Anglers who troll for walleye want a ready-tied worm rig that can go from the bag onto the line. Tying one at home is slow, and a poor knot loses fish. The product is a spinner rig: a trolling leader with a baited end, coloured beads and a blade that spins in the water to give flash and vibration.

The worm must trail naturally. Walleye often bite only its rear half, and they and the pike among them have sharp teeth. The rig runs in fresh water among weed and stones, and is stored damp between trips. It joins the angler's line through an ordinary snap.

We are a tackle maker with small presses, moulding machines and plating barrels. Tying is done by hand, and we have no hardening furnace. The rig will be sold in many colour schemes, which must not each need new tools.

| Need | Target or limit |
|---|---|
| Yearly volume | 50,000 |
| Factory cost | under $1.50 |
| Mass | 10 g at most |
| Towing speed at which the blade turns | 0.3 to 1 m/s |
| Blade length | 50 to 65 mm |
| Blade's clearance from the baited end | 10 mm or more |
| Plain leader ahead of the beads | 0.8 m or more |
| Bait | 100 mm worm, with a hook point in its rear half |
| Fish pulling against the reel's drag | 18 N, no lasting bend |
| Pull to free a snag | 45 N; a hook may bend, the leader may not part |
| Knock on the blade | 8 N |
| Opening for the snap | 10 mm long inside, or more |
| Corrosion | one season in fresh water without rust |

The designer's answer:

**What pulls on what**

Three loads matter. A fish pulls 18 N against the drag, and I design the hooks for 20 N. A snag can bring 45 N, so leader, knots and front termination get a 50 N proof pull. The blade sees little from the water: at 1 m/s, with a drag coefficient of 1 on about 900 mm², the force is 0.5 × 1000 × 1² × 0.0009 = 0.45 N. A strike or weed is worse, so blade and hanger are sized for 10 N.

**The leader as axle**

The blade could turn on a stiff wire shaft with an eye at each end. That puts two more formed eyes and two more connections in the path of the fish's pull, and leaves a rigid length in a rig that should coil. I let the leader be the axle. The blade hangs on a small clevis that turns round it, and only the leader carries the fish.

Plain nylon line is cheaper, but teeth can cut it. I choose bought seven-strand stainless wire in a nylon jacket, 0.5 mm over all and rated at 89 N. The proof pull uses 56% of that.

**Hooking the rear half of a worm**

One hook would need a shank over 50 mm long to reach from the worm's nose into its rear half, and would hold the bait stiff. Two short hooks on the same strand leave it limp. Their eyes are 67 mm apart, so a 100 mm worm nosed onto the front hook has the second about two thirds of the way back.

Hardened hooks can't be made here, so they are bought: size 1/0, in 1.1 mm carbon steel wire at 52 HRC. The line of pull passes 7.9 mm from the wire in the bend. At 20 N the stress is 20 × 7.9 / 0.131 mm³ = 1,210 MPa, against a yield of about 1,750 MPa. The same sum gives a lasting bend from 29 N. Wire of 1.5 mm would survive a 45 N snag, but makes a larger wound in the worm and nearly doubles the hooks' weight. The brief lets hooks bend on a snag, so I keep 1.1 mm.

Each hook is snelled: the strand passes through the eye, takes six turns round shank and strand, and returns through the eye. A pull tightens the turns. The eye is 1.7 mm inside and passes both 0.5 mm strands.

**A blade that fits the weight limit**

A round blade flashes more. Even at the 50 mm lower limit it would have 1,960 mm² of area and weigh 7.7 g in 0.46 mm brass, taking the rig past 12 g. A pointed oval 57.7 × 22 mm weighs about 3.6 g.

It is cupped to radii of 160 mm along and 28 mm across, so that flowing water drives it sideways. It is pressed from brass C260 strip and nickel plated. DC01 steel would be cheaper and weigh 3.3 g, but stones will scratch the blade, and steel rusts wherever the nickel is cut through. Brass doesn't.

**Hanging the blade so that it can't leave**

The clevis is a flat brass bow, 6.2 mm long, with a curled loop at each end. The loops have a 0.9 mm bore and run on the 0.5 mm leader. The blade's 3.4 mm hole rides loosely on the 1.1 × 0.35 mm band, and its rim is trapped between bow and leader.

A 10 N pull at the middle of the bow gives 5 × 2.55 = 12.8 N·mm, or about 180 MPa in simple bending. That calls for rolled-temper strip, not annealed. A clevis folded double would be stronger, but takes more strip and another fold.

A 3.5 mm nickel-plated brass bead stands on each side as a thrust bearing, with water as the lubricant. It touches the loop near its own 1 mm bore, so the rubbing radius is small.

**Holding the blade off the bait**

Folded straight back, the blade reaches 56.9 mm behind the point where it hangs. The brief's 10 mm of clearance therefore needs at least 67 mm between clevis and front hook. The beads make up this distance: two 7.6 mm balls (14.9 mm along the leader), four faceted beads (34 mm), one oval bead (19 mm) and one bearing bead (3.4 mm), 71.3 mm in all. The oval bead replaces two or three balls and saves threading. The rear ball stops on the front hook's eye, which is 3.9 mm across against a 1.4 mm bore.

Glass beads would shine well, but the 2.1 cm³ of large beads would weigh 5.2 g instead of 2.4 g and take the rig past 10 g. The large beads are plastic.

**Colours without new tools**

One mould makes the balls in ABS, which takes nickel plating for silver and lacquer for pearl. Another makes the faceted beads in acrylic, orange or black according to the resin. A third makes the oval bead. All part at the equator and draw along the bore, so the bores taper 0.5° from each end to the middle.

With 12 cavities for balls and faceted beads and 8 for ovals, 400,000 beads a year take about 35,000 shots. The cost aim favours these shared moulds over separate tools for each colour.

**Pressed and headed metal**

The blade is blanked, cupped, trimmed, pierced, tumbled and plated. Piercing asks for enough metal round the hole: the web at the nose is 0.77 mm, or 1.7 thicknesses. Plating last covers the cut edges. The clevis is blanked as a U, curled over a mandrel, tumbled so that no burr cuts the leader's jacket, and plated. Bearing beads are cold headed from brass wire, pierced, tumbled and plated.

**The front end**

A crimped loop 12 mm long takes the snap. The bought 6 mm brass sleeve grips both strands, and 3 mm of the end stands out behind it. At 2 mm wide it can't enter a 1.4 mm bead bore, so it also keeps the string on. There is 0.93 m of leader between pearl bead and sleeve. For sale most of that is wound in seven turns of 40 mm diameter.

**Putting it together**

1. Cut 1.25 m of leader and snell both hooks at their spacing.
2. From the free end thread silver, orange, black, oval, black, orange and silver beads, then a bearing bead.
3. Hang the blade on the clevis and thread both loops.
4. Add the second bearing bead and the pearl bead.
5. Slide on the sleeve, turn the loop, crimp, proof-pull with the hooks gripped by the shank, not the bend, and coil.

**Check against the brief**

- **Volume, 50,000:** met for the bead moulds, at about 35,000 shots a year: under 600 hours, even at a minute each. Hand-tying time is to be tested.
- **Cost:** not costed. Bought hooks, shared moulds and a single-leaf clevis serve it; the brass blade adds to it, as stainless hooks would. The bought pieces, plating and hand-tying must be priced against $1.50 before release.
- **Mass:** met, about 8.3 g: blade 3.6, large beads 2.4, leader 1, hooks 0.8, small brass pieces 0.5.
- **Turning at 0.3 to 1 m/s:** to be tested.
- **Blade length:** met, 57.7 mm.
- **Clearance from the baited end:** met, at least 14 mm with the blade folded back and hanging at the clevis's rear.
- **Plain leader:** met, 0.93 m to the sleeve.
- **Bait:** met, with the second hook 67 mm behind the first.
- **Fish at 18 N:** met by calculation for the carbon steel hooks and the leader, with the fish seated in the bend. Stainless hooks, snells and crimp are to be tested.
- **Snag at 45 N:** to be tested by the 50 N proof pull. The hooks will bend and need replacing.
- **Knock of 8 N:** to be tested. The clevis is the weak piece.
- **Snap opening:** met, 11.7 mm inside.
- **Corrosion:** missed by the carbon steel hooks, which rust where a stone cuts through the nickel. The brass blade doesn't rust there. Stainless hooks are to be tested.

I accept three weak spots. The hooks bend from 29 N (stainless ones perhaps from 20 N), a single crimp holds the front loop (if it slips in the proof pull, a second sleeve must be added), and trimming the blade after cupping costs an extra press stroke. A fourth I don't accept: a deep scratch in the plating exposes steel on the hooks.

Before release the hooks must be replaced by stainless ones that stand 1,210 MPa. A stock hook of this size and gauge has to be found and pulled at 20 N; if it takes a lasting bend, the wire must be thicker and the snell laid out afresh. The model that follows still has the carbon steel hooks.

design.py (build123d, millimetres) builds the pieces and their assembly, and ends with product, the parts list, where each made piece names the folder of its shop programs. Its other words: bodies: what moves as one, the first standing still; joins: how the copies of a body hold; joints: a tree, each at 0 in the pose drawn; after: joints that move first; order: each copy with the way it comes from, and how far; show: about six seconds of the product at work; stands: false if it is held, hung or bolted down; mounted: what a wall, door or bench holds; slack: loose by nature, but captive; along: threaded on before the wire is fixed; in_place: wound, tied or threaded where it sits; carries: the load of its use; yearly: how many are made in a year; spec: the ratings, loads, sizes and flows of such a product.

FILE: design.py
"""Spinner rig: a willow blade on a clevis, ten beads and two snelled hooks on one leader."""
from itertools import accumulate
from math import sqrt

from build123d import *


# Blade: a pointed oval of two arcs, cupped both ways
BLADE_W, BLADE_SIDE_R, BLADE_NOSE_R, BLADE_TAIL_R = 22, 47, 3.3, 1
BLADE_HOLE, BLADE_HOLE_AT = 3.4, 25.6  # from the widest place toward the nose
BLADE_T, CROWN_ALONG_R, CROWN_ACROSS_R = 0.46, 160, 28  # stock and radii of the cup

CLEVIS_W, CLEVIS_BAND, CLEVIS_DROP = 6.2, 1.1, 0.3  # drop: from the leader to the bow's centre
CLEVIS_T, CLEVIS_BORE, CLEVIS_CURL, CLEVIS_LIP = 0.35, 0.9, 270, 0.4  # the lip shuts the loop

# Beads
ROUND_D, BEARING_D = 7.6, 3.5
OVAL_D, OVAL_L, OVAL_END_D = 6, 19, 2.8
FACET_L, FACETS = 8.5, 6
FACET_ROWS = [(3.7, 4), (4.3, 27), (6.3, 49)]  # each row's distance from the axis at the equator, and its slope
BORE, BORE_DRAFT, BEARING_BORE = 1.4, 0.5, 1

# Hook: a stock size 1/0 octopus pattern, with a turned-up eye, a needle point and a cut barb
HOOK_WIRE, SHANK_L = 1.1, 13.5
HOOK_BENDS = [(11, 50), (15, 32), (3.2, 103)]  # radius and angle, from the shank to the point
EYE_UP, EYE_R, NECK_R = 45, 1.4, 1.1
NECK_ARC = 48  # the wire's end lies against the neck and shuts the eye
POINT_L, POINT_TAPER, POINT_LEAN = 8.6, 3.5, 0.8  # the tip leans toward the shank
BARB_L, BARB_W, BARB_ROOT, BARB_TIP = 1.2, 0.7, (3.9, 0.3), (2.8, 1.2)  # along and across the point: it overhangs toward the bend

# Leader; a snell's strand is given in its hook's coordinates
LEADER_D, TAG_X, RISE_X = 0.5, -7, -0.3  # from the tag to the rise the strand lies on the shank
SNELL_X, SNELL_TURNS, SNELL_PITCH, SNELL_R = 0.1, 6, 0.55, 1.07
SNELL_IN = [(0.7, 1.3, -0.4), (1.5, 1.7, -0.6), (1.9, 1.5, -0.6), (2.1, 1.1, -0.6), (1.4, 0, -0.6), (0.8, -0.5, -0.7)]
SNELL_OUT = [(-3.1, -0.6, 1.2), (-2.2, 0.2, 1.6), (-1.1, 1.1, 1.4), (0.4, 1.7, 0.8), (1.6, 1.9, 0.2), (2.8, 1.7, -0.2)]
SNELL_EXIT = (3.7, 1.5, -0.4)
DROPPER = [(-60, 1.1, -0.3), (-15, 0.7, 0.8)]  # the straight run between the hooks, beside the front hook's bend
LEAD_L, COIL_R, COIL_TURNS, COIL_PITCH, TAIL_L = 40, 20, 7, 0.6, 10  # 0.95 m ahead of the pearl bead, coiled as it is sold
END_PLAY = 30  # the stack slides forward as far as the coil, and all along the leader once that is unwound
LOOP_L, LOOP_W, LOOP_TAG = 12, 5, 3  # the front loop, for a snap, and its end behind the sleeve
SLEEVE_L, SLEEVE_W, SLEEVE_H, STRAND_PITCH, CRIMP_BITE = 6, 2, 1.3, 0.55, 0.03  # as crimped into the jacket

# The stack, from the rear: each piece's length along the leader, and its middle
ROUND_L, BEARING_L = sqrt(ROUND_D**2 - BORE**2), sqrt(BEARING_D**2 - BEARING_BORE**2)
STACK = {"Silver bead-1": ROUND_L, "Orange bead-1": FACET_L, "Black bead-1": FACET_L, "Oval bead-1": OVAL_L,
         "Black bead-2": FACET_L, "Orange bead-2": FACET_L, "Silver bead-2": ROUND_L, "Bearing bead-1": BEARING_L,
         "Clevis-1": CLEVIS_W, "Bearing bead-2": BEARING_L, "Pearl bead-1": ROUND_L}
MIDDLE = {copy: end - STACK[copy] / 2 for copy, end in zip(STACK, accumulate(STACK.values()))}
COIL_X = sum(STACK.values()) + LEAD_L
SLEEVE_AT = Pos(COIL_X + TAIL_L, 0, -COIL_TURNS * COIL_PITCH)

RIG = Plane.XZ.location * Pos(0, 60.6) * Rot(0, 0, 36)
FRONT_HOOK = Rot(0, 0, -8) * Rot(30, 0, 0) * Pos(-Vector(SNELL_EXIT))
REAR_HOOK = Pos(-71.5, 1.8) * Rot(0, 0, -24)
CLEVIS_ROLL, BLADE_HANG, BLADE_SWING, BLADE_TWIST = -42, (-1.2, -3.2, 1.1), -34.5, 15
BLADE_PIVOT = (-0.6, 0.7, 0.3)  # where the blade swivels on the bow, from its hole

# Loads in newtons
SNELL_PULL = 50  # the proof pull on leader, snells and crimp
HOOK_PULL, HOOK_SEAT = 20, (-24.3, -13.2)  # a fish on the bend against the reel's drag; a hook of this gauge takes a set from 29
BLADE_KNOCK = 10  # from a strike or weed; the water's drag is 0.5


def blade_outline():
    with BuildSketch() as outline:
        for side, mode in ((1, Mode.ADD), (-1, Mode.INTERSECT)):
            with Locations((side * (BLADE_SIDE_R - BLADE_W / 2), 0)):
                Circle(BLADE_SIDE_R, mode=mode)
        fillet(outline.vertices().sort_by(Axis.Y)[-1], BLADE_NOSE_R)
        fillet(outline.vertices().sort_by(Axis.Y)[0], BLADE_TAIL_R)
    return outline.sketch


def crown(depth):
    """All that lies more than depth under the blade's convex face, whose top is the origin."""
    axis = Axis((0, 0, -CROWN_ALONG_R), (1, 0, 0))
    with BuildPart() as form:
        with BuildSketch(Plane.XZ):
            with Locations((0, -CROWN_ACROSS_R)):
                Circle(CROWN_ACROSS_R - depth)
        revolve(axis=axis, revolution_arc=40)
    return form.part.rotate(axis, -20)


def make_blade():
    with BuildPart() as blade:
        with BuildSketch():
            add(blade_outline())
            with Locations((0, BLADE_HOLE_AT)):
                Circle(BLADE_HOLE / 2, mode=Mode.SUBTRACT)
        extrude(amount=BLADE_W / 2, both=True)
        add(crown(0), mode=Mode.INTERSECT)
        add(crown(BLADE_T), mode=Mode.SUBTRACT)
    return blade.part


def make_clevis():
    with BuildPart() as clevis:
        with BuildSketch(Plane.XY.offset(-CLEVIS_BORE / 2)):
            with Locations((0, CLEVIS_W / 2 - CLEVIS_DROP)):
                SlotCenterToCenter(CLEVIS_W, CLEVIS_W, rotation=90)
                SlotCenterToCenter(CLEVIS_W, CLEVIS_W - 2 * CLEVIS_BAND, rotation=90, mode=Mode.SUBTRACT)
            split(bisect_by=Plane.XZ)
        extrude(amount=-CLEVIS_T)
        ends = clevis.faces().group_by(Axis.Y)[-1]
        revolve(ends, Axis.X, CLEVIS_CURL)
        extrude([end.rotate(Axis.X, CLEVIS_CURL) for end in ends], CLEVIS_LIP)
    return clevis.part


def bead_bore(length):
    """Drafted from both ends to the middle."""
    with BuildPart() as bore:
        with BuildSketch(Plane.XY.offset(length / 2)):
            Circle(BORE / 2)
        extrude(amount=-length / 2, taper=BORE_DRAFT)
        mirror(about=Plane.XY)
    return bore.part


def make_round_bead():
    with BuildPart() as bead:
        Sphere(ROUND_D / 2)
        add(bead_bore(ROUND_D), mode=Mode.SUBTRACT)
    return bead.part


def make_faceted_bead():
    with BuildPart() as bead:
        for row, (reach, slope) in enumerate(FACET_ROWS):
            with BuildSketch():
                RegularPolygon(reach, FACETS, major_radius=False, rotation=(row + 1) * 180 / FACETS)
            extrude(amount=FACET_L / 2, taper=slope, mode=Mode.INTERSECT if row else Mode.ADD)
        mirror(about=Plane.XY)
        add(bead_bore(FACET_L), mode=Mode.SUBTRACT)
    return bead.part


def make_oval_bead():
    with BuildPart() as bead:
        with BuildSketch(Plane.XZ):
            with BuildLine():
                side = ThreePointArc((OVAL_END_D / 2, -OVAL_L / 2), (OVAL_D / 2, 0), (OVAL_END_D / 2, OVAL_L / 2))
                Polyline(side @ 1, (0, OVAL_L / 2), (0, -OVAL_L / 2), side @ 0)
            make_face()
        revolve(axis=Axis.Z)
        add(bead_bore(OVAL_L), mode=Mode.SUBTRACT)
    return bead.part


def make_bearing_bead():
    with BuildPart() as bead:
        Sphere(BEARING_D / 2)
        Hole(BEARING_BORE / 2)
    return bead.part


def hook_line():
    """The wire's middle line from the eye to the root of the point, and the point's plane."""
    with BuildLine() as body:
        run = Line((0, 0), (-SHANK_L, 0))
        for radius, angle in HOOK_BENDS:
            run = JernArc(run @ 1, run % 1, radius, angle)
        up = JernArc((0, 0), (1, 0), NECK_R, EYE_UP)
    with BuildLine(Plane(up @ 1, x_dir=up % 1, z_dir=(up % 1).rotate(Axis.Z, 90))) as eye:
        neck = JernArc((0, 0), (1, 0), NECK_R, -NECK_ARC)
        ring = JernArc(neck @ 1, neck % 1, EYE_R, 180 + 2 * NECK_ARC)
        JernArc(ring @ 1, ring % 1, NECK_R, -NECK_ARC)
    return Wire([*body.edges(), *eye.edges()]), Plane(run @ 1, x_dir=run % 1, z_dir=(0, 0, 1))


def make_point():
    """Along x: the full round wire runs on past the barb, and tapers to the tip."""
    with BuildPart() as point:
        with BuildSketch(Plane.YZ.offset(POINT_L - POINT_TAPER)) as wire:
            Circle(HOOK_WIRE / 2)
        extrude(amount=POINT_TAPER - POINT_L)
        loft([wire.sketch, Vertex(POINT_L, POINT_LEAN, 0)])
        with BuildSketch(Plane(BARB_ROOT, x_dir=(1, 0, 0), z_dir=(0, 1, 0))) as root:
            Ellipse(BARB_L / 2, BARB_W / 2)
        loft([root.sketch, Vertex(*BARB_TIP, 0)])
    return point.part


def make_hook():
    line, point = hook_line()
    with BuildPart() as hook:
        with BuildSketch(Plane(line @ 0, z_dir=line % 0)):
            Circle(HOOK_WIRE / 2)
        sweep(path=line)
        add(point * make_point())
    return hook.part


def blend(a, b):
    return Spline(a @ 1, b @ 0, tangents=(a % 1, b % 0))


def snell(hook, leaving):
    """Along the shank, through the eye, round shank and strand, back over the turns and through the eye again."""
    lie = (HOOK_WIRE + LEADER_D) / 2
    under = Line((TAG_X, lie), (RISE_X, lie))
    coil = Plane((SNELL_X, SNELL_R - lie), x_dir=(0, -1, 0), z_dir=(-1, 0, 0))
    turns = [coil.offset(n * SNELL_PITCH) * Helix(SNELL_PITCH, SNELL_PITCH, SNELL_R) for n in range(SNELL_TURNS)]
    way_in = Spline(under @ 1, *SNELL_IN, turns[0] @ 0, tangents=(under % 1, turns[0] % 0), tangent_scalars=(1, 1))
    way_out = Spline(turns[-1] @ 1, *SNELL_OUT, SNELL_EXIT, tangents=(turns[-1] % 1, leaving), tangent_scalars=(1, 1))
    return [hook * strand.edge() for strand in (under, way_in, *turns, way_out)]


def front_loop():
    """Through the sleeve, round the bight and back through the sleeve, in the rig's coordinates."""
    out, back = Line((-TAIL_L, 0), (SLEEVE_L, 0)), Line((SLEEVE_L, STRAND_PITCH), (-LOOP_TAG, STRAND_PITCH))
    bight = CenterArc((SLEEVE_L + LOOP_L - LOOP_W / 2, STRAND_PITCH / 2), LOOP_W / 2, -90, 180)
    return [SLEEVE_AT * strand.edge() for strand in (out, blend(out, bight), bight, blend(bight, back), back)]


def make_leader():
    rear, front = snell(REAR_HOOK, (1, 0, 0)), snell(FRONT_HOOK, Plane(FRONT_HOOK.inverse()).x_dir)
    dropper, axle = Line(*DROPPER), Line((0, 0), (COIL_X, 0))
    coil = Plane((COIL_X, -COIL_R), x_dir=(0, 1, 0), z_dir=(0, 0, -1))
    turns = [coil.offset(n * COIL_PITCH) * Helix(COIL_PITCH, COIL_PITCH, COIL_R).edge() for n in range(COIL_TURNS)]
    strand = [*rear, blend(rear[-1], dropper), dropper, blend(dropper, front[0]), *front, axle, *turns, *front_loop()]
    with BuildPart() as leader:
        with BuildSketch(Plane(rear[0] @ 0, z_dir=rear[0] % 0)):
            Circle(LEADER_D / 2)
        sweep(path=Wire(strand), clean=False)
    return leader.part


def make_sleeve():
    with BuildPart() as sleeve:
        with BuildSketch(Plane.YZ):
            SlotOverall(SLEEVE_W, SLEEVE_H)
            with GridLocations(STRAND_PITCH, 0, 2, 1):
                Circle(LEADER_D / 2 - CRIMP_BITE, mode=Mode.SUBTRACT)
        extrude(amount=SLEEVE_L)
    return sleeve.part


AT = {copy: RIG * Pos(x, 0) for copy, x in MIDDLE.items()}
BEAD_AT = {copy: AT[copy] * Rot(0, 90, 90 / FACETS) for copy in STACK if copy != "Clevis-1"}
HOLE_AT = AT["Clevis-1"] * Pos(BLADE_HANG) * Rot(0, 0, BLADE_SWING) * Rot(0, BLADE_TWIST, 0)
HOLE_SAG = CROWN_ALONG_R - sqrt(CROWN_ALONG_R**2 - BLADE_HOLE_AT**2) + BLADE_T / 2
FORWARD = Plane(RIG).x_dir

if __name__ == "__main__":
    hook, round_bead, faceted_bead, bearing_bead = make_hook(), make_round_bead(), make_faceted_bead(), make_bearing_bead()
    assembly = Compound(children=[
        RIG * make_leader(),  # Leader-1
        RIG * REAR_HOOK * hook,  # Hook-1
        RIG * FRONT_HOOK * hook,  # Hook-2
        *[BEAD_AT[f"Silver bead-{n}"] * round_bead for n in (1, 2)],  # Silver bead
        *[BEAD_AT[f"Orange bead-{n}"] * faceted_bead for n in (1, 2)],  # Orange bead
        *[BEAD_AT[f"Black bead-{n}"] * faceted_bead for n in (1, 2)],  # Black bead
        *[BEAD_AT[f"Bearing bead-{n}"] * bearing_bead for n in (1, 2)],  # Bearing bead
        BEAD_AT["Oval bead-1"] * make_oval_bead(),  # Oval bead-1
        BEAD_AT["Pearl bead-1"] * round_bead,  # Pearl bead-1
        AT["Clevis-1"] * Rot(CLEVIS_ROLL, 0, 0) * make_clevis(),  # Clevis-1
        HOLE_AT * Pos(0, -BLADE_HOLE_AT, HOLE_SAG) * make_blade(),  # Blade-1
        RIG * SLEEVE_AT * Pos(0, STRAND_PITCH / 2) * make_sleeve(),  # Sleeve-1
    ])


def ahead(copy):
    """A threaded piece slides forward once those ahead of it have."""
    return {(other if other in BEAD_AT else "spin") + ".slide": END_PLAY for other in STACK if MIDDLE[other] > MIDDLE[copy]}


def fish_on(place):
    """A hook swings into line with the pull, from its eye to the seat in its bend."""
    eye, seat = ((RIG * place * Pos(point)).position for point in (SNELL_EXIT, HOOK_SEAT))
    return {"newtons": HOOK_PULL, "way": (seat - eye).normalized(), "at": seat}


HOOKS = {"Hook-1": REAR_HOOK, "Hook-2": FRONT_HOOK}
product = {
    "name": "Spinner rig with willow blade and two hooks",
    "yearly": 50000,
    "pieces": {
        "Leader": {"bought": "nylon-coated 1x7 stainless leader wire 0.5 mm, 89 N, cut 1.25 m long", "material": "stainless steel 304", "grams": 1, "finish": "#55524e plastic"},
        "Sleeve": {"bought": "oval crimp sleeve 6 mm for 0.5 mm leader wire", "material": "brass C260", "finish": "blackened steel"},
        "Hook": {"bought": "octopus fish hook size 1/0, 1.1 mm carbon steel wire, 52 HRC, barbed, black nickel", "material": "spring steel", "finish": "blackened steel"},
        "Blade": {"folder": "blade", "material": "brass C260", "finish": "nickel"},
        "Clevis": {"folder": "clevis", "material": "brass C260", "finish": "nickel"},
        "Bearing bead": {"folder": "bearing_bead", "material": "brass C260", "finish": "nickel"},
        "Silver bead": {"folder": "silver_bead", "material": "ABS", "finish": "nickel"},
        "Pearl bead": {"folder": "pearl_bead", "material": "ABS", "finish": "#ece8e0 paint"},
        "Black bead": {"folder": "faceted_bead", "material": "acrylic", "finish": "#181a16 plastic"},
        "Orange bead": {"folder": "faceted_bead", "material": "acrylic", "finish": "#e63c12 plastic"},  # translucent
        "Oval bead": {"folder": "oval_bead", "material": "acrylic", "finish": "#f4561e plastic"},  # translucent
    },
    "bodies": {"leader": ["Leader-1"], **{bead: [bead] for bead in BEAD_AT}, "clevis": ["Clevis-1"], "blade": ["Blade-1"]},
    "joins": [["Leader-1", "Hook-1", "tie"], ["Leader-1", "Hook-2", "tie"], ["Sleeve-1", "Leader-1", "crimp"]],
    "joints": [
        # The beads turn and slide freely, each in the room that the next one leaves
        *[{"name": bead, "type": "turn-slide", "on": "leader", "moves": bead, "at": AT[bead].position, "axis": FORWARD,
           "range": {"slide": [0, END_PLAY]}, "after": ahead(bead), "slack": True} for bead in BEAD_AT],
        # The water turns the clevis without end, either way
        {"name": "spin", "type": "turn-slide", "on": "leader", "moves": "clevis", "at": AT["Clevis-1"].position, "axis": FORWARD,
         "range": {"slide": [0, END_PLAY]}, "after": ahead("Clevis-1"), "slack": True},
        # The blade swings until it meets something; its hole also rides along the bow
        {"name": "flutter", "type": "ball", "on": "clevis", "moves": "blade", "at": (HOLE_AT * Pos(BLADE_PIVOT)).position,
         "axis": Plane(HOLE_AT).y_dir, "slack": True},
    ],
    "order": [
        {"put": ["Hook-1", "Hook-2"]},
        {"put": ["Leader-1"], "in_place": "tied"},
        *[{"put": [bead], "along": "Leader-1"} for bead in BEAD_AT if MIDDLE[bead] < MIDDLE["Clevis-1"]],
        # The blade is hung on the clevis, and both go on together over the leader's free front end
        {"put": ["Blade-1"], "from": [0, 0, -1], "travel": 20},
        {"put": ["Clevis-1"], "in_place": "threaded"},
        {"put": ["Bearing bead-2"], "along": "Leader-1"},
        {"put": ["Pearl bead-1"], "along": "Leader-1"},
        {"put": ["Sleeve-1"], "in_place": "threaded"},  # slid on open; only then is the loop turned, the sleeve crimped and the leader coiled
    ],
    "show": [
        {"move": {"flutter.turn": 70, "flutter.lean": -28}, "seconds": 1},
        {"move": {"spin.turn": 1440}, "seconds": 4, "steady": True},
        {"move": {"flutter.turn": 0, "flutter.lean": 0}, "seconds": 1},
    ],
    "stands": False,
    "mounted": ["Leader-1"],  # it hangs by its loop from the snap of the angler's line
    "carries": [{"on": [copy], **fish_on(place)} for copy, place in HOOKS.items()],
    "spec": {"grams": 8.3, "loads": [
        *[{"on": copy, **fish_on(place)} for copy, place in HOOKS.items()],
        {"on": "Leader-1", "newtons": SNELL_PULL, "way": -FORWARD, "at": (RIG * REAR_HOOK * Pos(SNELL_EXIT)).position},
        {"on": "Blade-1", "newtons": BLADE_KNOCK, "way": -Plane(HOLE_AT).y_dir},
    ]},
}
